We rent catering equipment to kebab shops, festivals and canteens, and staff who can carve are hard to find. We need an automatic doner slicing machine with its own four-zone electric roaster that stands on a counter; we will take 200 a year.

1. Take meat cones up to 400 mm across and 550 mm tall. Rate the spit for 95 kg.
2. Shave the cone in strips as it shrinks and grows uneven, down to a 100 mm core. Leave no more than the lowest 100 mm for the hand knife. One strip takes 3 s at most.
3. Staff set slices from 1 to 8 mm without tools. The setting must survive cleaning.
4. Roasting: 6.4 kW in four separately controlled zones, from a 400 V three-phase 16 A socket. The heat must be able to follow the shrinking cone.
5. Carving: 230 V, 400 W at most.
6. Cut meat stays above 65 °C until it is served. This may use a second 230 V plug, up to 1 kW.
7. Fit a space 900 mm wide, 1,100 mm deep and 1,200 mm high, with doors shut. Weigh no more than 160 kg without meat.
8. Everything the meat touches comes off for nightly washing. Only the blade may need tools. No fat may reach the counter.
9. Customers' staff change weekly. There must be a stop button at the front, no restart by itself, and no moving gap that can trap a hand.
10. If automatic carving fails, staff must be able to turn the cone freely and carve by hand.
11. Hot fat, steam and wet cloths are daily conditions. Our depot must be able to replace drives, bearings and heaters with standard items.

# The design

**What has to move**

A cone 400 mm across and 550 mm tall is about 69 litres, so roughly 70 kg of meat. The 95 kg rating, 932 N, covers that and rough loading. The cutting push is small; I allow 20 N. The hard part is the path. A knife must travel some 500 mm down a surface that changes every pass, and start each pass anywhere from 200 to 50 mm off the spit axis.

I could slide the spit toward a fixed knife, but then up to 95 kg of hot meat starts and stops with every strip. I could swing the knife on an arm. With 360 mm of arm, 200 mm of feed takes 2·asin(100/360) = 32°, and the blade meets the meat askew. So the spit stays put, a column slides toward it, and an arm runs up and down the column. Between the end buffers the blade edge then reaches from 243 to 43 mm off the axis and always faces the same way.

The column stands front left, its electrical cabinet behind it, the roaster at the rear and the pan in front. The column slides along an upright bed plate on two size 20 guide rails, one 140 mm above the other. I estimate the column at 37 kg, centred about 100 mm outside the bed: 363 N × 0.1 m / 0.14 m is roughly 260 N on each rail, or 130 N a block. With a share of the weight of column and arm on top, I allow 200 N a block. A 16 × 5 ball screw feeds it at 60 mm/s, which is 720 rpm. The axis is rated at 400 N.

The lift needs speed. A 5 mm lead screw would turn at 3,000 rpm for 250 mm/s, too fast for a slender screw of that length. A toothed belt on a 24-tooth, 5 mm pitch pulley needs only 125 rpm. Half the motor's 4.5 N m, through 3:1 and a 19.1 mm pitch radius, gives 353 N; I rate it at 300 N. Even a 15 kg arm plus the cutting push asks for 167 N. The motor's 2 N m brake holds 314 N at the belt. A 50 mm square tube from column foot to head takes the twist from a knife that works 360 mm to one side.

**Cutting to a thickness without seeing the meat**

An optical sensor would look through fat spray. I let a sprung bar touch the meat just under the blade and read its angle with a sealed magnetic sensor, and the column follows that signal. The bar's upper edge lies on its own pivot axis, so that edge stays where it is as the bar rocks.

The knife is a 140 mm disc of hardened 420 stainless, flat toward the meat. At 3,000 rpm the edge runs at 22 m/s. The 0.4 N m motor gives 5.7 N at the edge continuously and twice that at peak.

The whole cutting unit slides on two rods. One turn of an M6 knob moves it 1 mm, between fixed stops. The edge stands 0 to 9.5 mm ahead of the bar. The hood carries this knob and butts on the plate behind the blade, so it goes back to the same place.

**Carrying and freeing the cone**

A 50:1 worm gearbox turns the spit and holds it against the cut. The spit stands on one 8 mm ball between two cups 1 mm deep. The contact circle has a 2.65 mm radius. With some 90 N of spit and plate added to the meat, that is 1,020 N / 22 mm² = 46 MPa. A thrust bearing below takes the load on into the frame.

Two 10 mm balls drive the spit's foot. Turning the hub cap 60° with a pin spanner lets them drop 2.5 mm. They stood 2 mm into the foot, so the spit then turns freely. At the top a pin drops over the spit's tip. With it drawn up, the spit lifts 9 mm and leaves sideways, 3 mm under the upper arm.

**Heat that follows the meat**

Four 1.6 kW sheathed elements each have their own regulator. Two of them share a phase: 2 × 1,600 / 230 = 13.9 A. The roaster slides 120 mm forward and 30 mm back on 20 mm shafts, and tilts 10° toward the cone. The elements then stay 19 mm off the meat plate. The side wings clear it by only 4 mm.

Slices are collected in a pan with a perforated false floor, which keeps them out of their fat. Only a cone near full width drops them straight into it. Below about 360 mm they land on the free rim of the meat plate, and staff sweep them off beside the running knife. A lift-off scraper that follows the shrinking cone must do this instead. The pan sits over a 640 W thermostatic water bath.

**Making 200 a year**

Press tools don't pay at this number. Casings, trays and arm are 304 stainless sheet, laser-cut, bent and welded, so they stand up to fat and wet cloths. Shafts, hub and bearing housings are turned. Bearing blocks, spacers and sliders are milled aluminium.

Welding bends plates. I therefore mill the rail seats 0.8 mm deep in the loose bed and the loose column back, then stitch-weld each clamped flat. The carriage faces are milled after welding. The coupling on the ball screw takes up the offset of the welded motor plate, and the ball nut's bracket has 0.25 mm all round to find the screw.

Motors, gearboxes, rails, bearings, seals and controls are catalogue items. The heaters are bought too, but bent to this roaster's shape. One energy chain links cabinet and column, and a second hangs in the column and leads into the hollow arm.

The stop button's two contacts go to a safety relay. It disables the drives at once, which brakes the knife, and sets the lift's brake. After 0.5 s it opens both contactors. Only the green button restarts the drives.

Assembly starts with the base and its feet, then the advance axis and spit drive, the column and belt, and the finished arm. The stay and column covers follow, then cabinet, roaster, bath, trays and spit. For service, the column shell, cabinet door and roaster back each open on their own.

**Check against the brief**

1. Cone size: met. The blade covers up to 605 mm above the plate. 95 kg: to be tested under load, since only the centre ball is worked out above.
2. Core: met, 93 mm with the knife as drawn, but only just at the thinnest setting: the end switch trips 4 mm before the buffer, which leaves 2 × (246 − 196) = 100 mm. The rear stop lug and its switch must move 3 mm back. Strip time: 512 mm at 250 mm/s is 2.0 s plus acceleration; to be tested in meat. Hand-carved remainder: met, 93 mm with the splash shield on. The shield ends 78 mm below the knife's edge, and the controller stops the lift while 15 mm remain above the plate for slices and scraper. A shield 45 mm longer would leave 123 mm even if it touched the plate. With it off, 49 mm remains. Whether fingers can reach the knife from below is to be checked.
3. Thickness: met at both ends, up to a 7° flank. At the thinnest setting the bar touches 7.8 mm below the edge, so a flank that slopes 5° adds 0.7 mm. If the knob stopped the edge 0.4 mm ahead of the bar, the thinnest slice there would be 1.1 mm. It therefore stops level with the bar, for 0.7 mm there and 1.0 mm on a 7° flank. The knob stays on the machine for cleaning; whether its wave washer holds the setting under a wet cloth is to be tested.
4. Roasting supply and zones: met. Following the cone: met, since the 150 mm of slide equals the radius lost from 400 to 100 mm across. Evenness is to be tested.
5. 400 W: to be tested. Shaft powers add up to 125 + 75 + 24 + 18 = 242 W, which leaves 158 W for losses and controls.
6. 65 °C: to be tested, in the pan and on the plate's rim, which only the roaster warms. The bath's 640 W is within the limit.
7. Size: met, about 772 wide, 965 deep with the roaster fully back, and 1,072 high. Mass: my budget is 123 kg, but the pieces add up to nearer 140 kg. Both are under 160; to be weighed.
8. Washing: **missed** in part. Spit, plate, feeler bar, blade cover, shield, trays and pan come off by hand. But slices also strike the arm's rear wall and the guard behind the blade, which are welded on and must be wiped in place. Both need lift-off liners. Fat: met in front, over the pan, on the left, where the rail guard starts 5 mm outside the plate and slopes into the trays, and on the right. A straight rim on the drip tray would leave the plate's rim 9 mm outside it there, over a length of about 80 mm, so the tray reaches 15 mm further and ends 6 mm past the plate. **Missed** at the rear: with the roaster fully back, its front stands 72 mm behind the tray's rear rim, and fat that runs down it drips there. The roaster needs a shallow fat tray of its own. Tilted forward, the roaster passes only 3 mm over the drip tray's rim, so that tray's depth and hold have to be worked out.
9. Stop and restart: met for everything that moves. Heat: **missed**. The roaster and the bath have their own plugs, so the button leaves them on, and after a power cut they heat again by themselves. Each needs a contactor, opened by the button or a power cut and closed only by hand. Trapping: **missed**. The open gap between column and cabinet closes from 240 to 40 mm. The drive stops when it falls behind its command, but that is no guard. A bellows must cover the gap. The arm's neck also runs in an open slot about 40 mm wide, and the arm's roof closes to 14 mm under the column's head. A cover band must close that slot, and the lift's upper stop and its switch must move 15 mm down, which leaves 29 mm for fingers.
10. Turning the cone by hand: met, with the pin spanner. Carving: to be tested with the arm stopped halfway, because its brake then holds it in front of the cone.
11. Standard replacements: met for drives and bearings. **Missed** for the roaster's heaters, whose ratings are common but whose six-run shape is not. Catalogue elements must replace them, with the reflector redrawn to suit; that 1.6 kW of them fits each zone is to be checked. Life in fat and steam is to be tested.

Two more weak spots are mine. The lift's brake sits on the motor, so a broken belt would let the arm fall. A sprung catch, held off by the belt's pull, must then stop it. And I have given the machine no lifting points, which a rental depot will miss. The base needs lifting eyes; their places follow from the weighing.

Open points, not yet in the model that follows:
- Release waits for scraper, liners, the roaster's fat tray, contactors, bellows, the slot's cover band, the moved rear and upper stops, heaters, catch, lifting eyes and the finger check under the shield.

design.py (build123d, millimetres) builds the pieces and their assembly, and ends with product, the parts list, where each made piece names the folder of its shop programs. Its other words: bodies: what moves as one, the first standing still; joins: how the copies of a body hold; joints: a tree, each at 0 in the pose drawn; stops: copies that meet at the end of a range; couples: gears, screws, belts and cables; followers: pushed along until they touch; springs: their two ends; cables: drawn only; order: each copy with the way it comes from, and how far; show: about six seconds of the product at work; in_place: wound, tied or threaded where it sits; carries: the load of its use; yearly: how many are made in a year; spec: the ratings, loads, sizes and flows of such a product; turn: leaves its place by turning; drives: what moves each axis; tools: tool points with their payload; unit: two parts of one bought reducer or screw; tolerances: datums, sizes and fits that matter, by piece. Part 1 of 7:

FILE: design.py
"""Doner cutting robot with a four-zone electric cooker.

A column runs toward the spit on two rails (advance) and carries a cranked arm up and down (lift). The arm holds a round knife
and a sprung feeler that reads the meat. Frame, casings and trays are stainless sheet, cut by laser, bent, welded and passivated.
Screws in the drives and the head, and all set screws, go in with medium thread lock; the blade screw and the knurled screws go in dry.
Pieces of the weldments and casings share their origin, the foot of the spit's axis; all others have their own.
"""

import math

from build123d import *


UP, DOWN, LEFT, RIGHT, FRONT, BACK = (0, 0, 1), (0, 0, -1), (-1, 0, 0), (1, 0, 0), (0, -1, 0), (0, 1, 0)
ADD, CUT = Mode.ADD, Mode.SUBTRACT


def at(point, way=UP, x=None):
    """A place whose z points along way; a screw's head lies on that side."""
    return Location(Plane(origin=point, z_dir=way, x_dir=x or (BACK if abs(Vector(way).X) > 0.95 else RIGHT)))


def polar(radius, degrees):
    return radius * math.cos(math.radians(degrees)), radius * math.sin(math.radians(degrees))


def grid(across, along):
    return [(i * across / 2, j * along / 2) for i in (-1, 1) for j in (-1, 1)]


def on(place, spots, z=0, way=UP):
    """Places for a pattern of spots in the frame of place."""
    return [place * at((x, y, z), way) for x, y in spots]


def behind(places, depth):
    """Places for nuts on the far side of a wall."""
    return [p * at((0, 0, -depth), DOWN) for p in places]


def raised(places, z):
    return [p * Pos(0, 0, z) for p in places]


# ---------------------------------------------------------------- stock and standard sizes
G24, G18, G16, G14, G11 = 0.61, 1.21, 1.52, 1.9, 3.04  # sheet, by gauge
P5, P6, P8, P10, P16 = 4.76, 6.35, 7.94, 9.53, 15.88  # plate
SKIM, SKIM_R = 0.8, 6  # milled off a guide's seat, and the corners that this leaves
EDGE_BREAK = 0.2  # ground on the cut edges of sheet that a hand meets, where the piece is too large to tumble
SEAM = 0.35  # two flanges nearer than this close a seam
BEND = {G18: 1.5, G16: 2, G14: 2, G11: 4, P5: 6}  # inside radius
CLEAR = {3: 3.4, 4: 4.5, 5: 5.5, 6: 6.6, 8: 9, 10: 11}
PITCH = {3: 0.5, 4: 0.7, 5: 0.8, 6: 1, 8: 1.25, 10: 1.5}
CLINCH = {3: (4.2, 6.3, 1.5), 4: (5.4, 7.9, 2), 6: (8.7, 11, 4)}  # hole, body, height
TIGHT, SEAT, WAVE_GAP = 0.03, 0.01, 0.85  # off the hole for a pin or bush; on a bearing's seat; the room of a lightly set wave washer
BEARINGS = {"608": (8, 22, 7), "6001": (12, 28, 8), "6002": (15, 32, 9), "6003": (17, 35, 10)}
CIRCLIPS = {8: (7.6, 0.9, 0.8, 1.5), 15: (14.3, 1.1, 1, 2.2)}  # DIN 471: the groove's diameter and width, the ring's thickness and depth
NEMA23 = dict(size=57, holes=47.14, pilot=38.1, shaft=8, out=20, flange=5, screw=4)
NEMA34 = dict(size=86, holes=69.6, pilot=73, shaft=14, out=30, flange=9, screw=5)
RAIL20 = dict(width=20, high=17.5, seat=9, screw=5, top=30, block=(77.5, 44), steel=50.5, holes=(36, 32), deep=6, washer=1.6, length=490, count=8)  # HGR20, HGH20CA
RAIL15 = dict(width=15, high=15, seat=9.7, screw=4, top=28, block=(61.4, 34), steel=39.4, holes=(26, 26), deep=5, washer=0.9, length=780, count=13)  # HGR15, HGH15CA
RAIL_PITCH = 60
ENCODER = 20  # on the back of each stepper
SWITCH_SIZE, SWITCH_SPOTS = (28, 16, 10), [(-11.1, -5.15), (11.1, 5.15)]  # inductive switch in a V3 case
SWITCH_GAP, SWITCH_LEAD = 1.5, 4  # to its target; it trips so far before the buffer


def rail_spots(rail):
    return [((k - (rail["count"] - 1) / 2) * RAIL_PITCH, 0) for k in range(rail["count"])]


def rail_seat(rail):
    """The ends and sides of a rail's milled groove; the rail is pushed against the last, which is its reference edge."""
    return -rail["length"] / 2 - SKIM_R - 1, rail["length"] / 2 + SKIM_R + 1, -rail["width"] / 2 - 3, rail["width"] / 2


# ---------------------------------------------------------------- base
BASE_FRONT, BASE_REAR, BED_END = -305, 395, 400
SOLE_X = (-258, -220)
BED_X, BED_TOP = -241, 227  # the face that carries the rails
BED_BACK = BED_X + P10
CHANNEL_X, CHANNEL_Z = -193, (12, 150)
DUCT_Y, DUCT_Z = (-95, 65), (20, 91)
BEAM, BEAM_WALL, BEAM_X, BEAM_Z, BEAM_FRONT, BEAM_REAR = 30, 2, 198, 44, -20, 423
BEAM_PLUG = at((BEAM_X + BEAM / 2, BEAM_REAR, BEAM_Z + BEAM / 2), BACK)
OUTRIGGER_X, OUTRIGGER_WIDTH, OUTRIGGER_Y = -415, 38, (146, 369)
BOSS_D = 20
FEET = [(208, BEAM_FRONT - P5 - BOSS_D / 2), (BEAM_X - BOSS_D / 2, 300)]
TRAY_Z, PEG_D = 151, 12
DUCT_PEGS = [(x, -60) for x in (-140, 140)]
TRAY_BRACKET_X = (-90, 90)
BED_PORT, CHANNEL_PORT = (262, 76), (-40, 56)  # cable ways
POST, POST_WALL, POST_AT = 40, 4, (-230, 370)
SPIT_ARM_Z = 978
POST_Z = (BED_TOP + P6, SPIT_ARM_Z - P6)
GUARD_Z, GUARD_Y, SHELF_END = 230, (-310, 345), 165
GUARD_SCREWS = [at((BED_BACK + G18, y, 215), RIGHT) for y in (60, 190, 320)]
FRONT_PLATE_SCREWS = [at((BED_X + P10 / 2, BASE_FRONT - P5, z), FRONT) for z in (50, 110, 170)]
OUTRIGGERS, TRAY_BRACKETS = [Pos(0, y) for y in OUTRIGGER_Y], [Pos(x, 0) for x in TRAY_BRACKET_X]
LEVELLING_FEET, TRAY_PEGS = [Pos(*p) for p in FEET], on(Pos(), DUCT_PEGS, DUCT_Z[1])
POST_PLATES = [Pos(*POST_AT, z) for z in (BED_TOP, POST_Z[1])]

# ---------------------------------------------------------------- advance axis
ADVANCE, LEAD = 200, 5
X_RAIL_Z, X_RAIL_MID, X_BLOCK_Y = (50, 190), -50, (-243, -53)
X_SEAT = BED_X + SKIM
X_RAILS = [at((X_SEAT, X_RAIL_MID, z), LEFT) for z in X_RAIL_Z]
X_RAIL_SCREWS = [p for rail in X_RAILS for p in on(rail, rail_spots(RAIL20), RAIL20["seat"])]
X_BLOCKS = [at((X_SEAT, y, z), LEFT) for z in X_RAIL_Z for y in X_BLOCK_Y]
SPACER = (274, 14.3)  # long, thick
SADDLE_X = X_SEAT - RAIL20["top"] - SPACER[1]  # the carriage plate's inner face
SADDLE_THICK = P10 - SKIM
SADDLE_Y, SADDLE_Z = (-290, 0), (17, 214)
X_BLOCK_WASHERS = [p for block in X_BLOCKS for p in on(block, grid(*RAIL20["holes"]), RAIL20["top"] + SPACER[1] + SADDLE_THICK)]
X_BLOCK_SCREWS = raised(X_BLOCK_WASHERS, RAIL20["washer"])
X_SPACERS = [at((X_SEAT - RAIL20["top"], sum(X_BLOCK_Y) / 2, z), LEFT) for z in X_RAIL_Z]
SCREW_HIGH, SCREW_Z = 22.5, 120
SCREW_X = X_SEAT - SCREW_HIGH
THREAD_Y = (-77, 217)
SUPPORT, SUPPORT_SEAT = (41, 64, 19), (32, 70)  # bearing block: off the bed, along it, along the screw
SUPPORT_LIP, SUPPORT_BOLTS, SUPPORT_GRIP, SUPPORT_COVER = 3, 24, 22, (24, 30)
SUPPORTS = [at((SCREW_X, THREAD_Y[1] - SUPPORT_LIP, SCREW_Z), BACK, RIGHT), at((SCREW_X, THREAD_Y[0] + SUPPORT_LIP, SCREW_Z), FRONT, RIGHT)]
SUPPORT_SPOTS = [at((SCREW_HIGH - SUPPORT_GRIP, y, SUPPORT[2] / 2), LEFT) for y in (-SUPPORT_BOLTS, SUPPORT_BOLTS)]
SUPPORT_SEATS = [at((X_SEAT, (support * Pos(0, 0, SUPPORT[2] / 2)).position.Y, SCREW_Z), LEFT) for support in SUPPORTS]
SUPPORT_SCREWS = [support * p for support in SUPPORTS for p in SUPPORT_SPOTS]
SUPPORT_COVER_SCREWS = on(SUPPORTS[0], grid(*SUPPORT_COVER), SUPPORT[2] + G11)
FIXED_BEARINGS = on(SUPPORTS[0], [(0, 0)], SUPPORT_LIP) + on(SUPPORTS[0], [(0, 0)], SUPPORT_LIP + 8)
X_BEARINGS = FIXED_BEARINGS + on(SUPPORTS[1], [(0, 0)], SUPPORT_LIP)
NUT_AT, NUT_HOLES, BRACKET_LONG = at((SCREW_X, -10, SCREW_Z), BACK, RIGHT), [polar(19, a) for a in (45, 135, 225, 315)], 30  # SFU1605
NUT_SCREWS = on(NUT_AT, NUT_HOLES, 10)
NUT_BORE = 28.5
BRACKET_SPOTS = [at((SADDLE_X - SCREW_X - SADDLE_THICK, y, z), LEFT) for y in (-23, 23) for z in (-8, -22)]
BRACKET_SCREWS = [NUT_AT * p for p in BRACKET_SPOTS]
X_MOTOR_Y = 292
X_MOTOR = at((SCREW_X, X_MOTOR_Y, SCREW_Z), FRONT, RIGHT)
X_MOTOR_SCREWS = on(X_MOTOR, grid(NEMA23["holes"], NEMA23["holes"]), -NEMA23["flange"], DOWN)
BUFFER_LONG, X_BUFFER_X, STOP_LUG_Y = 20, -273, 209
X_BUFFERS = [at((X_BUFFER_X, BASE_FRONT, X_RAIL_Z[0]), BACK), at((X_BUFFER_X, STOP_LUG_Y, X_RAIL_Z[0]), FRONT)]
X_BUFFER_SCREWS = behind(X_BUFFERS, P5)
X_SWITCH_Z, X_SWITCH_OFF = X_RAIL_Z[0] + (RAIL20["block"][1] + SWITCH_SIZE[1]) / 2 + SWITCH_GAP, RAIL20["steel"] / 2 - SWITCH_LEAD
X_SWITCHES = [at((BED_X, y, X_SWITCH_Z), LEFT) for y in (X_BLOCK_Y[0] - X_SWITCH_OFF, X_BLOCK_Y[1] + ADVANCE + X_SWITCH_OFF)]  # they look down on the lower blocks' steel bodies
X_SWITCH_SCREWS = [p for s in X_SWITCHES for p in on(s, SWITCH_SPOTS, SWITCH_SIZE[2])]
BALL_SCREW = SUPPORTS[0] * Pos(0, 0, SUPPORT_LIP)

# ---------------------------------------------------------------- spit
SPIT, SPIT_TURN = 12, 22
SPIT_AT = Rot(0, 0, SPIT_TURN)
PLATE_D, PLATE_Z, PLATE_HOLE = 450, 311, 8
FOOT_D, FOOT_Z, FOOT_SKIRT, FOOT_SOCKET = 55, 170, 5, 20
HUB_D, HUB_Z, HUB_STEP, CAP_SKIN = 50, (145, 173), (46, 16), 1.2
BALL_Z, BALL_R = HUB_Z[1] - 1, 16.5
CENTRE_BALL, CUP_DEEP = 8, 1  # it lies in a cup of the hub, and carries a cup of the foot
CAM_Z, CAM_GROOVE, RELEASE = BALL_Z - 5, 4.6, 60  # the face that carries the drive balls, the depth of its V, and the cap's turn that brings the V under them
BALL_DROP = round(CAM_GROOVE + 5 - 5 * math.sqrt(2), 2)
HUB_SHAFT, HUB_RING_Z, HUB_RING = 30, 150, (26.5, 2)  # an O-ring seals the cam ring and keeps it where it is set
DRIVE_BALLS = [SPIT_AT * Pos(x, 0, BALL_Z) for x in (-BALL_R, BALL_R)]
CAP_PINS = [at((0, side * (HUB_D / 2 - 0.3), CAM_Z - 5.5), (0, side, 0)) for side in (-1, 1)]
CAP_PIN_LONG = 5  # each screw is run tight into the run-out of its blind thread, and stands out as a pin into the cap
HUB_CAP_SCREWS = [SPIT_AT * p for p in CAP_PINS]
WORM_CENTRES, WORM_HIGH, WORM_RATIO, WORM_FLANGE, WORM_PILOT = 30, 63, 50, -55, 55  # NMRV030
WORM_BOX = Pos(0, 0, DUCT_Z[1] - G11)
WORM_HOLES = [polar(32.5, a) for a in (45, 135, 225, 315)]
HOUSING_FLANGE, HOUSING_TOP, RADIAL_Z, THRUST_Z, KEY_Z = 10, 143, 94, 118, (42, 72)
RADIAL_BORE, RADIAL_D, RADIAL_WIDE = BEARINGS["6003"]
THRUST_BORE, THRUST_D, THRUST_HIGH, THRUST_PLAY = 20, 35, 10, 0.03  # 51104; its shaft washer is a sliding fit
THRUST_GRIP, THRUST_RELIEF, THRUST_ABUTMENT = 3, 37, 26  # the seat holds the housing washer only; the bore round cage and shaft washer; the bore under the seat
HOUSING_SCREWS = on(Pos(0, 0, DUCT_Z[1]), WORM_HOLES, HOUSING_FLANGE)
SPIT_MOTOR = WORM_BOX * at((WORM_FLANGE, WORM_CENTRES, -WORM_HIGH / 2), RIGHT)
SPIT_MOTOR_SCREWS = on(SPIT_MOTOR, grid(NEMA23["holes"], NEMA23["holes"]), -NEMA23["flange"], DOWN)
MODE_LEVER = at((BEAM_X, -68, 62), RIGHT)  # sets the spit's motor to run on for hand carving
TIP_Z, TIP_D, SPIT_LIFT = 930, 8, 9  # with the socket pin drawn up, the spit lifts off its hub and comes out under the arm
SOCKET_D, SOCKET_HIGH, PIN_D, PIN_Z, WING_SCREW_Z = 28, 30, 16, (945, 1032), 1001
ARM_SCREWS = [at((POST_AT[0] + x, POST_AT[1] + y, SPIT_ARM_Z + P8)) for x, y in grid(18, 18)]

# ---------------------------------------------------------------- column
COL_LEFT, COL_RIGHT, COL_FRONT, COL_BACK, COL_CHAMFER, COL_Z = -430, -296, -302, -130, 17, (10, 972)
COL_TOP = COL_Z[1] - G18
SLOT_X, SLOT_Z = -236, 250  # the part of the column that overhangs the guard
SPINE_Y = COL_BACK - P5
COL_FOOT_Z = 17
SHELL_SIDE_SCREWS = [at((COL_LEFT, -156, z), LEFT) for z in range(45, 950, 150)]
SHELL_FOOT_SCREWS = [at((x, COL_FRONT, COL_FOOT_Z + P10 / 2), FRONT) for x in (-386, -314)]
STRIP_SCREWS = [at((COL_RIGHT, -232, z), RIGHT) for z in (260, 590, 920)]
SLOT_COVER_SCREWS = [at((SLOT_X, -156, z), RIGHT) for z in (290, 590, 890)]
CAP_SCREWS = [at((x, y, COL_Z[1])) for x, y in ((-402, -290), (-311, -290), (-417, -275), (-417, -185), (-395, -146), (-305, -146), (-256, -175))]
VENT_PLUG = at((-367, -280, COL_FOOT_Z), DOWN)
TUNNEL_X, TUNNEL_Z, TUNNEL_END, TUNNEL_BAR = (-406, -298), (17, 190), 125, 8
TUNNEL_BAR_Z = (24, 183)
TUNNEL_PORTS = [(x, 163) for x in (-381, -352, -323)]
SPINE_PORTS = [at((x, COL_BACK, 148), BACK) for x in (-375, -343)]
TUNNEL_SCREWS = [at((TUNNEL_X[0], y, z), LEFT) for y in (-108, 85) for z in TUNNEL_BAR_Z]
LIFT_FILTER = at((-353, TUNNEL_END, 80), BACK, RIGHT)  # 93 x 110
LIFT_FILTER_SPOTS = [(0, -50), (0, 50)]
FILTER_THICK, FILTER_GRIP = 8, 4
LIFT_FILTER_SCREWS = on(LIFT_FILTER, LIFT_FILTER_SPOTS, FILTER_GRIP)
LIFT_FILTER_NUTS = behind(LIFT_FILTER_SCREWS, FILTER_GRIP + G18)
POD_FRONT, POD_Z, POD_FACE_Z = -360, (596, 793), (610, 768)
POD_X = (COL_LEFT + COL_RIGHT) / 2
SCREEN = at((POD_X, POD_FRONT, 688), FRONT)
SCREEN_FRAME, SCREEN_FACE, SCREEN_BODY, SCREEN_GLASS = (112, 135), (93, 118), (74, 98), (66, 86)
SCREEN_HOLES = (84, 109)
SCREEN_SCREWS = on(SCREEN, grid(*SCREEN_HOLES), -G18, DOWN)
POD_BRACKETS = [at((POD_X, COL_FRONT, POD_Z[1] - G18), UP, RIGHT), at((POD_X, COL_FRONT, POD_Z[0] + G18), DOWN, LEFT)]
POD_SPOTS = [(-35, -13), (35, -13)]
POD_SCREWS = [p for bracket in POD_BRACKETS for p in on(bracket, POD_SPOTS, G18)]
PANEL = at((POD_X, COL_FRONT, 850), FRONT)
BUTTON_SPOTS = [(-21, 28), (21, 28), (-18, 0), (18, 0), (-14, -27), (14, -27)]
BUTTONS = on(PANEL, BUTTON_SPOTS, G24)
STOP_BUTTON = at((-392, COL_FRONT, 134), FRONT)
TUNNEL_BARS = [Pos(TUNNEL_X[0] + G18, 0, z) for z in TUNNEL_BAR_Z]

# ---------------------------------------------------------------- lift axis
LIFT, LIFT_RATIO, PULLEY_TEETH, BELT_PITCH, BELT_WIDTH, BELT_THICK = 600, 3, 24, 5, 15, 2
PULLEY_D = 37  # HTD 5M, over the teeth
BELT_X, BELT_Y, PULLEY_Z, IDLER_Z = -359, -148.2, 80, 920
Y_RAIL_X, Y_RAIL_MID, Y_BLOCK_Z = (-402, -316), 560, (831, 917)
Y_SEAT = SPINE_Y + SKIM
Y_RAILS = [at((x, Y_SEAT, Y_RAIL_MID), FRONT, UP) for x in Y_RAIL_X]
Y_RAIL_SCREWS = [p for rail in Y_RAILS for p in on(rail, rail_spots(RAIL15), RAIL15["seat"])]
Y_BLOCKS = [at((x, Y_SEAT, z), FRONT, UP) for z in Y_BLOCK_Z for x in Y_RAIL_X]
CARRIAGE_Y, CARRIAGE_THICK = Y_SEAT - RAIL15["top"], P8 - SKIM
CARRIAGE_X, CARRIAGE_FRONT = (Y_RAIL_X[0] - 19, Y_RAIL_X[1] + 18), CARRIAGE_Y - CARRIAGE_THICK
Y_BLOCK_WASHERS = [p for block in Y_BLOCKS for p in on(block, grid(*RAIL15["holes"]), RAIL15["top"] + CARRIAGE_THICK)]
Y_BLOCK_SCREWS = raised(Y_BLOCK_WASHERS, RAIL15["washer"])
BELT_CLAMP = at((BELT_X + (PULLEY_D + BELT_THICK) / 2, CARRIAGE_Y, 835), BACK, RIGHT)
CLAMP_SPOTS = [(-7, -12), (-7, 12)]
CLAMP_SCREWS = on(BELT_CLAMP, CLAMP_SPOTS, -CARRIAGE_THICK, DOWN)
GEARBOX = at((BELT_X, COL_BACK, PULLEY_Z), FRONT)
GEARBOX_LONG, GEARBOX_PILOT, GEARBOX_HOLES = 88, 60, [polar(35, a) for a in (45, 135, 225, 315)]  # PLE80
GEARBOX_SCREWS = on(GEARBOX, GEARBOX_HOLES, P5)
Y_MOTOR = GEARBOX * Pos(0, 0, -GEARBOX_LONG)
Y_MOTOR_SCREWS = on(Y_MOTOR, grid(NEMA34["holes"], NEMA34["holes"]), -NEMA34["flange"], DOWN)
PULLEY = at((BELT_X, BELT_Y, PULLEY_Z), FRONT)
IDLER = at((BELT_X, BELT_Y, IDLER_Z), FRONT)
NIP_OFF, NIP_SPOTS = 24.5, [(0, 11), (0, 23)]
NIP_GUARDS = [at((BELT_X, SPINE_Y, PULLEY_Z + NIP_OFF), FRONT, RIGHT), at((BELT_X, SPINE_Y, IDLER_Z - NIP_OFF), FRONT, LEFT)]
NIP_SCREWS = [p for guard in NIP_GUARDS for p in on(guard, NIP_SPOTS, G14)]
FORK, FORK_GAP, FORK_SPAN = (40, 26, 38), 20, 24  # wide, thick, from the pin to the top
FORK_BRIDGE, HOOK, HOOK_LIFT = 10, 8.1, 5
TENSION_SCREWS = [at((BELT_X + x, BELT_Y, COL_TOP)) for x in (-FORK_SPAN / 2, FORK_SPAN / 2)]
Y_SWITCH_X, FLAG_Z, LIFT_END = -285, (895, 945), 556  # the end switch trips 10 before the feeler could meet the meat plate
Y_SWITCHES = [at((Y_SWITCH_X, SPINE_Y, z), FRONT, DOWN) for z in (FLAG_Z[1] - SWITCH_LEAD, FLAG_Z[0] - LIFT_END)]  # they look right, at the flag
Y_SWITCH_SCREWS = [p for s in Y_SWITCHES for p in on(s, SWITCH_SPOTS, SWITCH_SIZE[2])]
NECK, NECK_WALL, NECK_TOP = (30, 50), 2, COL_TOP - P6 - BUFFER_LONG
BUFFER_LUG_Z, Y_BUFFER = NECK_TOP - NECK[1] - LIFT - BUFFER_LONG - P6, (-272, -179)
Y_BUFFERS = [at((*Y_BUFFER, BUFFER_LUG_Z + P6)), at((*Y_BUFFER, COL_TOP - P6), DOWN)]
Y_BUFFER_SCREWS = behind(Y_BUFFERS, P6)
BUFFERS, BUFFER_SCREWS = X_BUFFERS + Y_BUFFERS, X_BUFFER_SCREWS + Y_BUFFER_SCREWS
SWITCHES, SWITCH_SCREWS = X_SWITCHES + Y_SWITCHES, X_SWITCH_SCREWS + Y_SWITCH_SCREWS

# ---------------------------------------------------------------- column stay and energy chains
STAY, STAY_WALL, STAY_AT, STAY_Z = 50, 2, (-395, -215), (COL_FOOT_Z + P10 + P6, COL_TOP - 2 * P6)
STAY_PLATE, STAY_SPOTS = (-27, 47, -47, 25), [(-13, -38), (38, -38), (38, 14)]
STAY_PLATES = [Pos(*STAY_AT, z) for z in (STAY_Z[0] - P6, STAY_Z[1])]
STAY_SCREWS = on(STAY_PLATES[0], STAY_SPOTS, P6) + on(STAY_PLATES[1], STAY_SPOTS, 0, DOWN)
CHAIN_R, CHAIN_X, CHAIN_OFF, CHAIN_END, CHAIN_SPOTS = 38, -350, 13, (26, 30, 21), [(-7, 37), (7, 37)]
CHAIN_GUIDE_Y, CHAIN_GUIDE_Z = CARRIAGE_FRONT - 2 * (CHAIN_OFF + CHAIN_R), (440, 610)
LIFT_CHAIN_ENDS = [at((CHAIN_X, CHAIN_GUIDE_Y, 560), BACK, LEFT), at((CHAIN_X, CARRIAGE_FRONT, 856), FRONT, RIGHT)]  # fixed, moving; the chain hangs from both
LIFT_CHAIN_SCREWS = [p for end in LIFT_CHAIN_ENDS for p in on(end, CHAIN_SPOTS, 3)]
CHAIN_FRAME, CHAIN_FRAME_SPOTS, CHAIN_BRACKET_Y = (104, 34, 12), [(-47, 0), (47, 0)], 224
ADVANCE_CHAIN_ENDS = [at((TUNNEL_PORTS[1][0], y, TUNNEL_PORTS[1][1] + z), BACK) for y, z in ((CHAIN_BRACKET_Y, 2 * CHAIN_R), (TUNNEL_END, 0))]  # fixed, moving; its bend lies behind both
ADVANCE_CHAIN_SCREWS = on(ADVANCE_CHAIN_ENDS[0], CHAIN_FRAME_SPOTS, -G16, DOWN) + on(ADVANCE_CHAIN_ENDS[1], CHAIN_FRAME_SPOTS, -G18, DOWN)

# ---------------------------------------------------------------- arm
ARM_Z, ARM_FRONT, ARM_BACK, ARM_HALF = (892, 950), -335, -285, 127
ARM_LEFT, ARM_NECK_Y = -291, -212
ARM_FRONT_LINE = [(ARM_LEFT, ARM_NECK_Y), (ARM_LEFT, -278), (-167, ARM_FRONT), (ARM_HALF, ARM_FRONT)]
ARM_BACK_LINE = [(ARM_HALF, ARM_BACK), (-ARM_HALF, ARM_BACK), (-ARM_HALF, -226), (-240, ARM_NECK_Y), (ARM_LEFT + G14, ARM_NECK_Y)]
NECK_AT = (ARM_LEFT + NECK[0] / 2 + 2, NECK_TOP - NECK[1] / 2)
TRAY_HALF, HEAD_TRAY_Z, HEAD_TRAY_FRONT = 50, 900, -404
HEAD_FAN = Pos(0, -366, HEAD_TRAY_Z)  # 40 mm fan
HEAD_FAN_SCREWS = on(HEAD_FAN, grid(32, 32), G14 + 10)
HEAD_FILTER, HEAD_FILTER_SPOTS = HEAD_FAN * at((0, 0, 0), DOWN), [(-25, 0), (25, 0)]
HEAD_FILTER_SCREWS = on(HEAD_FILTER, HEAD_FILTER_SPOTS, FILTER_GRIP)
HEAD_FILTER_NUTS = behind(HEAD_FILTER_SCREWS, FILTER_GRIP + G14)
SHIELD_LEFT, SHIELD_KNEE, SHIELD_HEM = -133, 870, (-311, 845)
SHIELD_PLAY, SHIELD_RISE, SHIELD_SLIT = 0.3, 10, (86, 897, 2)  # off the arm; until it is off its pins; half length, height and width
SHIELD_COLLAR, SHIELD_TAB_END, SHIELD_TABS = 2, -300, [(-128, -108), (86, 124)]
SHIELD_PINS = [Pos(x, -322, ARM_Z[1]) for x in (-118, 116)]
SHIELD_SENSOR = Pos(100, -308, ARM_Z[1])

# ---------------------------------------------------------------- cutting head: y along the knife shaft from the blade's face, z up from it
KNIFE_TILT, BLADE_D, BLADE_BEVEL = 16, 140, 14
HEAD = Pos(0, -262, 988) * Rot(KNIFE_TILT, 0, 0)
KNIFE = HEAD * at((0, 0, 0), BACK, RIGHT)
GAP_RANGE, HOOD_PLAY = (-3.4, 6.5), 0.1
GUARD_S, GUARD_HALF, GUARD_H = -25, 75, (-36, 84)
SILL_Y = HEAD.position.Y + GUARD_S / math.cos(math.radians(KNIFE_TILT)) + (HEAD.position.Z - ARM_Z[1] + G14) * math.tan(math.radians(KNIFE_TILT))  # where the guard meets the arm's top
HOOD_END, HOOD_HALF, HOOD_FLAT, HOOD_H = -186, TRAY_HALF + HOOD_PLAY + G16, 30, (-10, 31, 53)
HOOD_SCREWS = [HEAD * at((side * HOOD_HALF, s, -1), (side, 0, 0)) for side in (-1, 1) for s in (-136, -60)]
COVER_S, COVER_HALF = 8.7, GUARD_HALF + G18
COVER_SCREWS = [HEAD * at((side * COVER_HALF, -11, 60), (side, 0, 0)) for side in (-1, 1)]
COVER_PINS = [HEAD * at((side * (GUARD_HALF - G11), -11, 5), (side, 0, 0)) for side in (-1, 1)]
BLOCK_S, BLOCK_HALF, BLOCK_HIGH = (-80, -38), 45, NEMA23["size"] / 2
KNIFE_BEARING_S, SPINDLE_END, SPANNER_FLATS = (-43, -29), -54, (17, 8)
NOSE_D, NOSE_END, NOSE_SPIGOT, NOSE_FLANGE = 40, -11, 38, (56, 3)  # the bearing housing
NOSE_SPOTS = [polar(24, a) for a in (45, 135, 225, 315)]
NOSE_SCREWS = on(KNIFE, NOSE_SPOTS, BLOCK_S[1] + NOSE_FLANGE[1])
KNIFE_COUPLING_S = -70.5
KNIFE_BEARINGS = [KNIFE * Pos(0, 0, s) for s in KNIFE_BEARING_S]
ROD_X, GUIDE_D, GUIDE_LONG, GUIDE_PILOT, GUIDE_BUSH = 37, 8, 64, 7, (10, 10)
GUIDE_RODS = on(KNIFE, [(-ROD_X, 0), (ROD_X, 0)], GUARD_S, DOWN)
GUIDE_WASHERS = on(KNIFE, [(-ROD_X, 0), (ROD_X, 0)], GUARD_S + G11)
GUIDE_SCREWS = raised(GUIDE_WASHERS, 0.8)
GUIDE_BUSHES = [KNIFE * Pos(x, 0, s) for x, s in ((-ROD_X, BLOCK_S[0]), (-ROD_X, BLOCK_S[1] - GUIDE_BUSH[1]), (ROD_X, BLOCK_S[1] - GUIDE_BUSH[1]))]  # one rod guides, the other only stops the turn
KNIFE_MOTOR = KNIFE * Pos(0, 0, BLOCK_S[0])
KNIFE_MOTOR_SCREWS = on(KNIFE_MOTOR, grid(NEMA23["holes"], NEMA23["holes"]), -NEMA23["flange"], DOWN)
YOKE_S, YOKE_HALF, KNOB_H = -177, 14, 5
YOKE_SCREWS = [HEAD * at((x, -50, BLOCK_HIGH + 1 + G11)) for x in (-9, 9)]
THICKNESS_KNOB = HEAD * at((0, HOOD_END - WAVE_GAP, KNOB_H), FRONT, RIGHT)
KEEPER_SCREWS = [HEAD * at((x, HOOD_END, KNOB_H - 4), FRONT) for x in (-18, 18)]
YOKE_NUT = HEAD * at((0, YOKE_S + G11, KNOB_H), BACK)

# ---------------------------------------------------------------- feeler
FEELER_Y, FEELER_Z, FEELER_REST, FEELER_SWING = -246, 912, 20, 40
FEELER_X, FEELER_HIGH, EAR_R = (-112, 121), 30, 8
FEELER = Pos(0, FEELER_Y, FEELER_Z) * Rot(FEELER_REST, 0, 0)
SENSOR_AT = at((-ARM_HALF, FEELER_Y, FEELER_Z), RIGHT)  # z out of the arm's wall, x to the rear, y up
FEELER_SHAFT = SENSOR_AT * Rot(0, 0, FEELER_REST)
CARTRIDGE_D, CARTRIDGE_FLANGE, CARTRIDGE_LONG = 27, (44, 5.5), 40
CARTRIDGE_SCREWS = on(SENSOR_AT, [polar(18.5, a) for a in (180, 312)], CARTRIDGE_FLANGE[1])
FEELER_BEARING_Z, FEELER_SHAFT_END, DRIVING_FLAT = (-27, -7), -30, 2.5
FEELER_BEARINGS = [SENSOR_AT * Pos(0, 0, z) for z in FEELER_BEARING_Z]
CRANK_Z, CRANK_PIN, STOP_R, STOP_D = 6, polar(24, 65), 17, 4
SPRING_Z, SPRING_ANCHOR = 12, (-33, 31)
SPRING_ENDS = [(SENSOR_AT * Pos(*SPRING_ANCHOR, SPRING_Z)).position, (FEELER_SHAFT * Pos(*CRANK_PIN, SPRING_Z)).position]
SPRING_WIRE, SPRING_PIN, PIN_NECK = 0.7, 3, 2
SPRING_LOOP = (PIN_NECK + SPRING_WIRE) / 2  # each loop passes so far behind its pin's axis
FEELER_SPRING = dict(wire=SPRING_WIRE, outer=5.8, active_coils=33, free_length=31.5, fitted_length=round((SPRING_ENDS[1] - SPRING_ENDS[0]).length + 2 * SPRING_LOOP, 1))
FEELER_SPRING_AT = at(SPRING_ENDS[0], SPRING_ENDS[1] - SPRING_ENDS[0]) * Rot(0, 0, 90) * Pos(0, 0, -SPRING_LOOP)
PLUNGER = at((ARM_HALF + P5, FEELER_Y, FEELER_Z), RIGHT)
PLUNGER_D, PLUNGER_LONG, PLUNGER_PULL, PLUNGER_WALL = 18, 33, 8, 4
PLUNGER_THREAD = 14
PLUNGER_SPRING = dict(wire=0.8, outer=8.4, active_coils=12, free_length=37, fitted_length=PLUNGER_LONG - PLUNGER_WALL)

# ---------------------------------------------------------------- cabinet
CAB_X, CAB_Y, CAB_Z, CAB_RETURN = (-417, -250), (110, 395), (P10, 970), 16
DOOR_X, DOOR_Z = (-437, CAB_X[0]), (14, 968)
CAB_FLOOR_SCREWS = [at((x, y, CAB_Z[0] + G16)) for x in (-390, -285) for y in OUTRIGGER_Y]
CAB_POST_SCREWS = [at((CAB_X[1] - G16, POST_AT[1], z), LEFT) for z in (270, 520, 770)]
PANEL_X, PANEL_Y, PANEL_Z = -266, (134, 322), (300, 950)  # the backplate
BACKPLATE_SCREWS = [at((CAB_X[1], y, z), RIGHT) for y in (125, 331) for z in (333, 620, 907)]
BOARD, BOARD_HOLES, STANDOFF = (160, 100, 1.6), (152, 92), 10
BOARD_AT = at((PANEL_X + G14 - STANDOFF, 228, 890), LEFT, FRONT)
PLUGS = {"advance driver": (60, -38), "contactor": (40, -38), "lift driver": (20, -38), "supply": (0, -38), "spit driver": (-20, -38), "stop": (-40, -38), "knife driver": (-60, -38),
         "advance home": (-62, 40), "advance end": (-49, 40), "lift home": (-36, 40), "lift end": (-23, 40), "feeler": (-10, 40), "screen": (6, 40), "buttons": (28, 40),
         "mode lever": (47, 40), "mode switch": (58, 40), "brake": (72, -18), "cabinet fan": (68, 0), "head fan": (64, 18), "shield": (-66, 20)}
BOARD_SCREWS = on(BOARD_AT, grid(*BOARD_HOLES), BOARD[2])
DRIVERS = [at((PANEL_X, y, 765), LEFT, UP) for y in (161, 206, 251, 296)]
CHOPPER = at((PANEL_X, 296, 582), LEFT, UP)
DRIVER_SCREWS = [p for driver in [*DRIVERS, CHOPPER] for p in on(driver, [(-55, 0), (55, 0)], 2)]
SUPPLY, SUPPLY_SIZE, SUPPLY_HOLES = at((PANEL_X, 205, 582), LEFT, UP), (225, 124, 41), (150, 50)
SUPPLY_SCREWS = on(SUPPLY, grid(*SUPPLY_HOLES), -G14, DOWN)
DIN_Z = 405
DIN_RAIL = at((PANEL_X, 228, DIN_Z), LEFT, FRONT)
DIN_SCREWS = on(DIN_RAIL, [(-70, 0), (70, 0)], 1)
TERMINALS, BREAKER, SAFETY_RELAY, LOGIC_SUPPLY, *CONTACTORS = (at((PANEL_X, y, DIN_Z), LEFT, FRONT) for y in (302.5, 269, 221, 164, 199, 242))
MAINS_FILTER, FILTER_HOLES = at((-337, CAB_Y[0] + G16, 323), BACK, RIGHT), (26, 29)
MAINS_FILTER_SCREWS = on(MAINS_FILTER, grid(*FILTER_HOLES), -G16, DOWN)
CAB_FAN = at((-334, CAB_Y[1] - G16, 860), FRONT)  # 120 mm fan
CAB_FAN_SCREWS = on(CAB_FAN, grid(105, 105), -G16, DOWN)
ROBOT_INLET = at((-365, CAB_Y[1], 280), BACK)
CAB_EARTH, DOOR_EARTH = at((-335, CAB_Y[1], 300), FRONT), at((DOOR_X[0], 360, 140), RIGHT)
VENT = at((DOOR_X[0], 276, 272), LEFT, FRONT)
VENT_SIZE, VENT_DEEP = (132, 186), 12
VENT_SPOTS = [(0, -78), (0, 78)]
VENT_SCREWS = on(VENT, VENT_SPOTS, VENT_DEEP)
LOCKS = [at((DOOR_X[0], 172, z), LEFT, FRONT) for z in (262, 905)]
LOCK_DEEP = CAB_X[0] + G16 - DOOR_X[0]
MODE_SWITCH = at((DOOR_X[0], 172, 340), LEFT, FRONT)
HINGE_OFF, DOOR_SWING = 7, 195
HINGES = [Pos((CAB_X[0] + DOOR_X[1]) / 2, CAB_Y[1] + HINGE_OFF, z) for z in (75, 900)]
HINGE_SPOTS = {"frame": [(14, -12), (14, 12)], "door": [(-10, -12), (-10, 12)]}
HINGE_SCREWS = {k: [hinge * at((x, 3 - HINGE_OFF, z), BACK) for hinge in HINGES for x, z in spots] for k, spots in HINGE_SPOTS.items()}
LEAF_SCREWS = HINGE_SCREWS["frame"] + HINGE_SCREWS["door"]
CABINET_NUTS = behind(LEAF_SCREWS, 3 + G16) + behind(VENT_SCREWS, VENT_DEEP + G16)
BACKPLATE_NUTS = behind(BACKPLATE_SCREWS, G16 + G14) + behind(DRIVER_SCREWS, 2 + G14) + behind(DIN_SCREWS, 1 + G14)
SELECTOR_NUTS = behind([MODE_LEVER], G11) + behind([MODE_SWITCH], G16)

# ---------------------------------------------------------------- cooker
COOKER_HALF, COOKER_Y, COOKER_Z = 183, (378, 473), (218, 946)
COOKER_TOP = COOKER_Z[1] - G14
WINDOW_HALF, WINDOW_Z = 110, (262, 890)
KNOB_FACE = [(250, COOKER_Y[0]), (318, 410)]
KNOB_WAY = (KNOB_FACE[1][1] - KNOB_FACE[0][1], KNOB_FACE[0][0] - KNOB_FACE[1][0], 0)
KNOB_D, KNOB_Z, KNOB_PITCH, ZONES = 62, 766, 123, 4
KNOBS = [at((*(sum(v) / 2 for v in zip(*KNOB_FACE)), KNOB_Z - k * KNOB_PITCH), KNOB_WAY, UP) for k in range(ZONES)]
REGULATOR_SPOTS = [(-14, 0), (14, 0)]
REGULATOR_SCREWS = [p for knob in KNOBS for p in on(knob, REGULATOR_SPOTS)]
ELEMENT_D, ELEMENT_HALF, ELEMENT_Y, RUN_PITCH, RUNS, ZONE_Z, ZONE_PITCH = 12, 99, 391, 24.4, 6, 878, 161.5
REFLECTOR_Y, REFLECTOR_HALF, BOARD_THICK = 414, 118, 25
ELEMENTS = [Pos(0, ELEMENT_Y, ZONE_Z - k * ZONE_PITCH) for k in range(ZONES)]
ELEMENT_ENDS = [at((ELEMENT_HALF, REFLECTOR_Y - ELEMENT_Y, z), BACK) for z in (0, -(RUNS - 1) * RUN_PITCH)]
ELEMENT_NUTS = [element * end for element in ELEMENTS for end in ELEMENT_ENDS]
INSULATION, INSULATION_SIZE, INSULATION_SPOTS = at((-15, REFLECTOR_Y, 575), BACK), (196, 660), grid(130, 490)
INSULATION_HOLE, INSULATION_WASHER = 10, (4.3, 20, 1.5)  # its screws go in finger-tight, and move in their holes as the reflector grows
INSULATION_WASHERS = on(INSULATION, INSULATION_SPOTS, BOARD_THICK)
INSULATION_SCREWS = raised(INSULATION_WASHERS, INSULATION_WASHER[2])
BACK_SCREWS = [at((x, COOKER_Y[1] + G18, z), BACK) for x in (-COOKER_HALF + 13, KNOB_FACE[1][0] - 13) for z in (260, 582, 904)]
COOKER_TERMINALS = at((228, 425, COOKER_Z[0]))
COOKER_TERMINAL_SCREWS = on(COOKER_TERMINALS, [(-34, 0), (34, 0)], 3)
COOKER_EARTH = at((215, 455, COOKER_Z[0] - G11))
CUT_OUT = at((COOKER_HALF, 425, 880), RIGHT)
CUT_OUT_SCREWS = on(CUT_OUT, REGULATOR_SPOTS, -G18, DOWN)
WIRE_PORTS = [(452, ZONE_Z - k * ZONE_PITCH - (RUNS - 1) * RUN_PITCH / 2) for k in range(ZONES)]
REFLECTOR_STUDS = [at((x, COOKER_Y[0], z), BACK) for z in (580, 240, 920) for x in (-133, 133)]  # the first holds it fast
REFLECTOR_GROWTH, REFLECTOR_BUSH = (2.5, 3.5), (7, G18 + 0.2, 14, 1.5)  # across, and up or down from the middle; shank and flange
REFLECTOR_BUSHES = raised(REFLECTOR_STUDS[1:], G18)
REFLECTOR_NUTS = raised(REFLECTOR_STUDS[:1], 2 * G18) + raised(REFLECTOR_BUSHES, REFLECTOR_BUSH[1] + REFLECTOR_BUSH[3])
COMB_X = -70
BOX_LID_SCREWS = [Pos(x, y, COOKER_Z[1] + G18) for x, y in ((197, 391), (284, 407), (305, 460), (197, 460))]
BOX_LID_NUTS = behind(BOX_LID_SCREWS, G18 + G14)
LOOP_D, LOOP_WIDE, LOOP_Z, LOOP_OFF, LOOP_R = 5, 54, (250, 307), 14, 7
COOKER_INLET = at((287, 432, COOKER_Z[0] - G11), DOWN)
WING_X, WING_Y, WING_OFF, WING_LONG, WING_OPEN, WING_RANGE, WING_STOP = 121, 366, 12, 100, 48, (-20, 15), (14, 45)
WING_LIFT = 3  # room for the hot wing to grow
WING_CUT = 42
WING_PIVOTS = [Pos(side * WING_X, WING_Y, 0) for side in (1, -1)]
WING_STOPS = [Pos(side * (WING_X + polar(WING_STOP[0], WING_STOP[1] - WING_OPEN)[0]), WING_Y + polar(WING_STOP[0], WING_STOP[1] - WING_OPEN)[1], COOKER_TOP) for side in (1, -1)]
HANGER_X, HANGER_Y, HANGER_Z = (100, 147), 352, 183
HANGER_SCREWS = [at((side * 117, HANGER_Y, 191), FRONT) for side in (1, -1)]
SLIDE, TILT = (-120, 30), 10  # slid forward and tilted, the elements stay 19 off the meat plate, and the closed wings 4
PIVOT_Y, PIVOT_Z, BAR_D, SPIGOT_D, SPIGOT_FLATS = 428, 196, 25, 22, 17
LUG_X = (-172, 188)
ROD_D, RIGHT_ROD, LEFT_ROD, SLIDER = 20, (208, 106), (-211, 173), (36, 42, 76)
BALL_BUSH = (28, 30)  # KH2030
SLIDER_BEVEL = 12  # passes over the rear foot's stud when that foot is screwed in
SLIDER_Y = (350, BASE_REAR - SLIDE[1])  # the right one's front, the left one's rear
SLIDERS = [at((x, y, z), way, RIGHT) for (x, z), y, way in zip((RIGHT_ROD, LEFT_ROD), SLIDER_Y, (BACK, FRONT))]
SLIDER_SPOTS = [at((SLIDER[0] / 2, y, z), RIGHT) for y in (-16, 16) for z in (10, 38)]
RIGHT_LEG_SCREWS, LEFT_LEG_SCREWS = (raised([slider * p for p in SLIDER_SPOTS], thick) for slider, thick in zip(SLIDERS, (P8, P5)))
BUSHES = [slider * Pos(0, 0, z) for slider in SLIDERS for z in (0, SLIDER[2] - BALL_BUSH[1])]
LEG_X = (LEFT_ROD[0] + SLIDER[0] / 2, RIGHT_ROD[0] + SLIDER[0] / 2)
LEG_HIGH = SLIDER[1] + 4
RIGHT_ROD_REAR, LEFT_ROD_FRONT = SLIDER_Y[0] + SLIDER[2] + SLIDE[1], SLIDER_Y[1] - SLIDER[2] + SLIDE[0]
ROD_LONG = (RIGHT_ROD_REAR - BEAM_FRONT, BASE_REAR - LEFT_ROD_FRONT)
ROD_SCREWS = [at((RIGHT_ROD[0], BEAM_FRONT - P5, RIGHT_ROD[1]), FRONT), at((LEFT_ROD[0], LEFT_ROD_FRONT - P5, LEFT_ROD[1]), FRONT),
              at((RIGHT_ROD[0], RIGHT_ROD_REAR + P5, RIGHT_ROD[1]), BACK), at((LEFT_ROD[0], BASE_REAR + P5, LEFT_ROD[1]), BACK)]
PIVOT_ENDS = [at((LEG_X[0] - 0.3, PIVOT_Y, PIVOT_Z), LEFT), at((LEG_X[1] + P8 + P5, PIVOT_Y, PIVOT_Z), RIGHT)]
TILT_R, TILT_STOP_R = 88, 58
TILT_KNOB = Pos(0, 0, -TILT_R) * PIVOT_ENDS[1]
TILT_STOP = Pos(0, 0, -TILT_STOP_R) * PIVOT_ENDS[1]
SHOULDER, TILT_WASHER = (8, 12), 1.5  # ISO 7379; under its head disc springs press the crank with 1100 N, which holds 19 N m against the cooker's 14
COVER_SHANK, LOCK_SHANK = 9, 12
SLIDE_LOCK = at((RIGHT_ROD[0], SLIDER_Y[0] + SLIDER[2] / 2, RIGHT_ROD[1] + ROD_D / 2 + LOCK_SHANK))
COOKER_LUGS = [at((x, PIVOT_Y, PIVOT_Z), RIGHT) for x in LUG_X]
LEFT_ROD_BRACKETS = [at((LEFT_ROD[0], y, LEFT_ROD[1]), FRONT) for y in (LEFT_ROD_FRONT - P5, BASE_REAR)]
COOKER_NUTS = behind(BACK_SCREWS, 2 * G18) + behind(INSULATION_WASHERS, BOARD_THICK + G18)
WING_STUDS, WING_PINS = raised(WING_PIVOTS, COOKER_TOP), raised(WING_PIVOTS, COOKER_Z[0] - G11)
INLET_NUTS = behind([ROBOT_INLET], G16) + behind([COOKER_INLET], G11)

# ---------------------------------------------------------------- pan, trays and water bath
PAN_X, PAN_Y, PAN_Z, RIM_Z = (-183, 187), (-409, -104), (59, 155), 175
RIM, RIM_ENDS, RIM_LIP = (-250, -440, 229), (-315, -18), 12  # left, front and right edge; where the left and right flares end
PAN_KNOB = at((sum(PAN_X) / 2, PAN_Y[0], 140), FRONT)
LEDGE_Z, LID_HIGH = 130, 11
LIDS = [Pos(sum(PAN_X) / 2 + side * 91, sum(PAN_Y) / 2, LEDGE_Z) for side in (-1, 1)]
LID = (181, 296)
LEDGES = [at((sum(PAN_X) / 2, PAN_Y[0] + G18, LEDGE_Z), UP, LEFT), at((sum(PAN_X) / 2, PAN_Y[1] - G18, LEDGE_Z), UP, RIGHT)]
DRIP_X, DRIP_Y, DRIP_RIM = (-183, 184), (-106, 310), (216, 336, 166)
SPOUT = 8  # the drip tray's lip reaches so far into the pan
DRIP_REACH = (15, 85)  # its right flare reaches so much further under the meat plate's rim, up to this y
BATH_X, BATH_Y = (-156, 206), (-334, -97)
BATH_PULL, PAN_PULL = 400, 430
TANK_X, TANK_Y, TANK_Z = (-140, 110), (-318, -116), 8
BATH_PEGS, BATH_PEG_D = [at((CHANNEL_X, y, 35), RIGHT) for y in (-280, -150)], 10
ROOM_X, ROOM_Y, ROOM_Z = (TANK_X[1] + G16, BATH_X[1] - G16), (BATH_Y[0] + G16, BATH_Y[1] - G16), 6.5  # the sealed room of its wiring
ROOM_OPENING, GASKET = (128, 191, -322, -115, 4), (2, 1.6)  # the gasket free and squeezed
BATH_SCREWS = [at((x, y, ROOM_Z - GASKET[1] - G18), DOWN) for x in (119, 198) for y in (-326, -215, -105)]
BATH_INLET, BATH_EARTH = at((BATH_X[1], -111, 24), RIGHT), at((175, -135, PAN_Z[0]), DOWN)
HANDLE = at((BATH_X[1], -190, 38), RIGHT)
HANDLE_SPAN = 110
HANDLE_SCREWS = on(HANDLE, [(-HANDLE_SPAN / 2, 0), (HANDLE_SPAN / 2, 0)], 6)
THERMOSTAT = at((BATH_X[1], -305, 33), RIGHT)
THERMOSTAT_SCREWS = on(THERMOSTAT, REGULATOR_SPOTS)
BATH_ELEMENT = at((TANK_X[1], -215, 26), RIGHT)
BATH_ENDS = [(-30, 0), (30, 0)]
BATH_NUTS = on(BATH_ELEMENT, BATH_ENDS, G16)
BULB = BATH_ELEMENT * Pos(0, 8, G16)
BULB_NUT = BULB * at((0, 0, -G16), DOWN)

DRAIN, DRAIN_D, DRAIN_BORE, DRAIN_LONG = at((ROOM_X[0], -268, 17), RIGHT), 14, 9, 96
TAP = DRAIN * Pos(0, 0, DRAIN_LONG)
TAP_PLUG = TAP * at((0, 0, 14), BACK, UP)
PAN_RAIL_Z, PAN_PLAY = 76, 1
REGULATORS, BATH_REGULATOR = raised(KNOBS, -G18), THERMOSTAT * Pos(0, 0, -G16)
EARTH_STUDS = [CAB_EARTH, DOOR_EARTH, BATH_EARTH, COOKER_EARTH]
EARTH_NUTS = raised(EARTH_STUDS[:3], G16) + raised(EARTH_STUDS[3:], G11)

# ---------------------------------------------------------------- grommets
GROMMET_D, SPINE_GROMMET_D = 20, 25
SCREEN_PORT, NECK_PORT = at((POD_X, COL_FRONT, 650), FRONT), at((NECK_AT[0] - NECK[0] / 2, -186, NECK_AT[1]), LEFT)
TRAY_PORTS = [at((side * TRAY_HALF, -312, 922), (side, 0, 0)) for side in (-1, 1)]
TUNNEL_GROMMETS, COOKER_GROMMETS = [at((x, TUNNEL_END, z), BACK) for x, z in TUNNEL_PORTS], [at((COOKER_HALF, y, z), RIGHT) for y, z in WIRE_PORTS]
GROMMETS, ARM_GROMMETS = [*TUNNEL_GROMMETS, SCREEN_PORT, *COOKER_GROMMETS], [*TRAY_PORTS, NECK_PORT]
CHANNEL_GROMMET, BED_GROMMET = at((CHANNEL_X, *CHANNEL_PORT), RIGHT), at((BED_X, *BED_PORT), LEFT)


# ================================================================ features
def shape(corners):
    """A face through corners (u, v); a third number rounds that corner."""
    points, runs = [Vector(*c[:2]) for c in corners], []
    for k, (corner, p) in enumerate(zip(corners, points)):
        a, b = (points[k - 1] - p).normalized(), (points[(k + 1) % len(points)] - p).normalized()
        if len(corner) > 2 and corner[2]:
            half = math.radians(a.get_angle(b)) / 2
            reach = corner[2] / math.tan(half)
            runs.append((p + a * reach, p + (a + b).normalized() * corner[2] * (1 / math.sin(half) - 1), p + b * reach))
        else:
            runs.append((p,))
    edges = []
    for run, after in zip(runs, runs[1:] + runs[:1]):
        edges += [Edge.make_three_point_arc(*run)] if len(run) > 1 else []
        edges += [Edge.make_line(run[-1], after[0])] if (run[-1] - after[0]).length > 1e-6 else []
    return Face(Wire(edges))


def rect(u0, u1, v0, v1, radius=0):
    return [(u0, v0, radius), (u1, v0, radius), (u1, v1, radius), (u0, v1, radius)]


def centred(wide, high, radius=0):
    return rect(-wide / 2, wide / 2, -high / 2, high / 2, radius)


def strip(line, thick):
    """The section of a bent strip: one face runs through line, and the metal lies on its left."""
    points, radius = [Vector(*p) for p in line], BEND[thick]
    ways = [(b - a).normalized() for a, b in zip(points, points[1:])]
    lefts = [Vector(-w.Y, w.X) for w in ways]
    near, far = [], []
    for k, p in enumerate(points):
        a, b = lefts[max(k - 1, 0)], lefts[min(k, len(lefts) - 1)]
        turn, q = a.cross(b).Z, p + (a + b) * (thick / (1 + a.dot(b)))
        near.append((p.X, p.Y, abs(turn) > 1e-9 and radius + thick * (turn > 0)))
        far.append((q.X, q.Y, abs(turn) > 1e-9 and radius + thick * (turn < 0)))
    return near + far[::-1]


def prism(plane, corners, start, end, mode=ADD):
    """Sketches corners on plane and extrudes them from start to end."""
    with BuildSketch(Plane(plane).offset(start) if isinstance(plane, Location) else plane.offset(start)) as sketch:
        add(shape(corners))
    extrude(sketch.sketch, amount=end - start, mode=mode)


def along_x(corners, x0, x1, mode=ADD):
    prism(Plane.YZ, corners, x0, x1, mode)


def along_y(corners, y0, y1, mode=ADD):
    prism(Plane.XZ, corners, -y1, -y0, mode)


def along_z(corners, z0, z1, mode=ADD):
    prism(Plane.XY, corners, z0, z1, mode)


def block(x0, x1, y0, y1, z0, z1, mode=ADD):
    along_z(rect(x0, x1, y0, y1), z0, z1, mode)


def rounds(places, d, z0, z1, mode=ADD):
    """A cylinder from z0 to z1 at each place, or at each (x, y)."""
    with Locations(*[(p if isinstance(p, Location) else Pos(*p)) * Pos(0, 0, (z0 + z1) / 2) for p in places]):
        Cylinder(d / 2, abs(z1 - z0), mode=mode)


AXIS = [(0, 0)]


def holes(places, d, depth, start=0):
    rounds(places, d, -start - depth, -start, CUT)


def tapped(places, d, depth, start=0):
    """Blind threads, with the drilled hole that runs on under them."""
    holes(places, d, depth, start)
    holes(places, d - PITCH[d], 2.5 * PITCH[d], start + depth)


def turned(profile, mode=ADD):
    """Revolves a profile of (diameter, z) about z."""
    with BuildSketch(Plane.XZ) as sketch:
        add(shape([(d / 2, *rest) for d, *rest in profile]))
    revolve(sketch.sketch, Axis.Z, mode=mode)


def arc_slot(plane, radius, start, end, width, z0, z1):
    with BuildSketch(plane.offset(z0)) as sketch:
        SlotArc(Edge.make_three_point_arc(*(polar(radius, a) for a in (start, (start + end) / 2, end))), width)
    extrude(sketch.sketch, amount=z1 - z0, mode=CUT)


def gearbox_opening(place, pilot, spots, thick):
    """A pilot hole with notches for four M6 screws, which stand too near it for holes of their own."""
    rounds([place], pilot + 0.3, 0, thick, CUT)
    for turn in (45, 135):
        prism(place * Rot(0, 0, turn), centred(2 * math.hypot(*spots[0]) + CLEAR[6], CLEAR[6], CLEAR[6] / 2), 0, thick, CUT)


def flats(d, across):
    """A round with two flats, square to y."""
    with BuildSketch() as sketch:
        Circle(d / 2)
        Rectangle(d, across, mode=Mode.INTERSECT)
    return sketch.sketch


def one_flat(d, flat):
    """A round with one flat, at y = flat."""
    with BuildSketch() as sketch:
        Circle(d / 2)
        with Locations((0, flat + d / 2)):
            Rectangle(d, d, mode=CUT)
    return sketch.sketch


def break_edges(part, thick, size, where=lambda point: True):
    """Chamfers the edges where a sheet's faces meet its cut rim, but not round holes. Size 0 leaves them as the laser cuts them."""
    if size:
        sides = {}
        for face in part.faces():
            for edge in face.edges():
                sides.setdefault(edge, []).append(face.normal_at(edge @ 0.5))
        square = [edge for edge, normals in sides.items() if abs(normals[0].dot(normals[-1])) < 0.1]
        if edges := [edge for edge in square if not edge.is_closed and abs(edge.length - thick) > 1e-3 and where(edge @ 0.5)]:
            chamfer(edges, size)
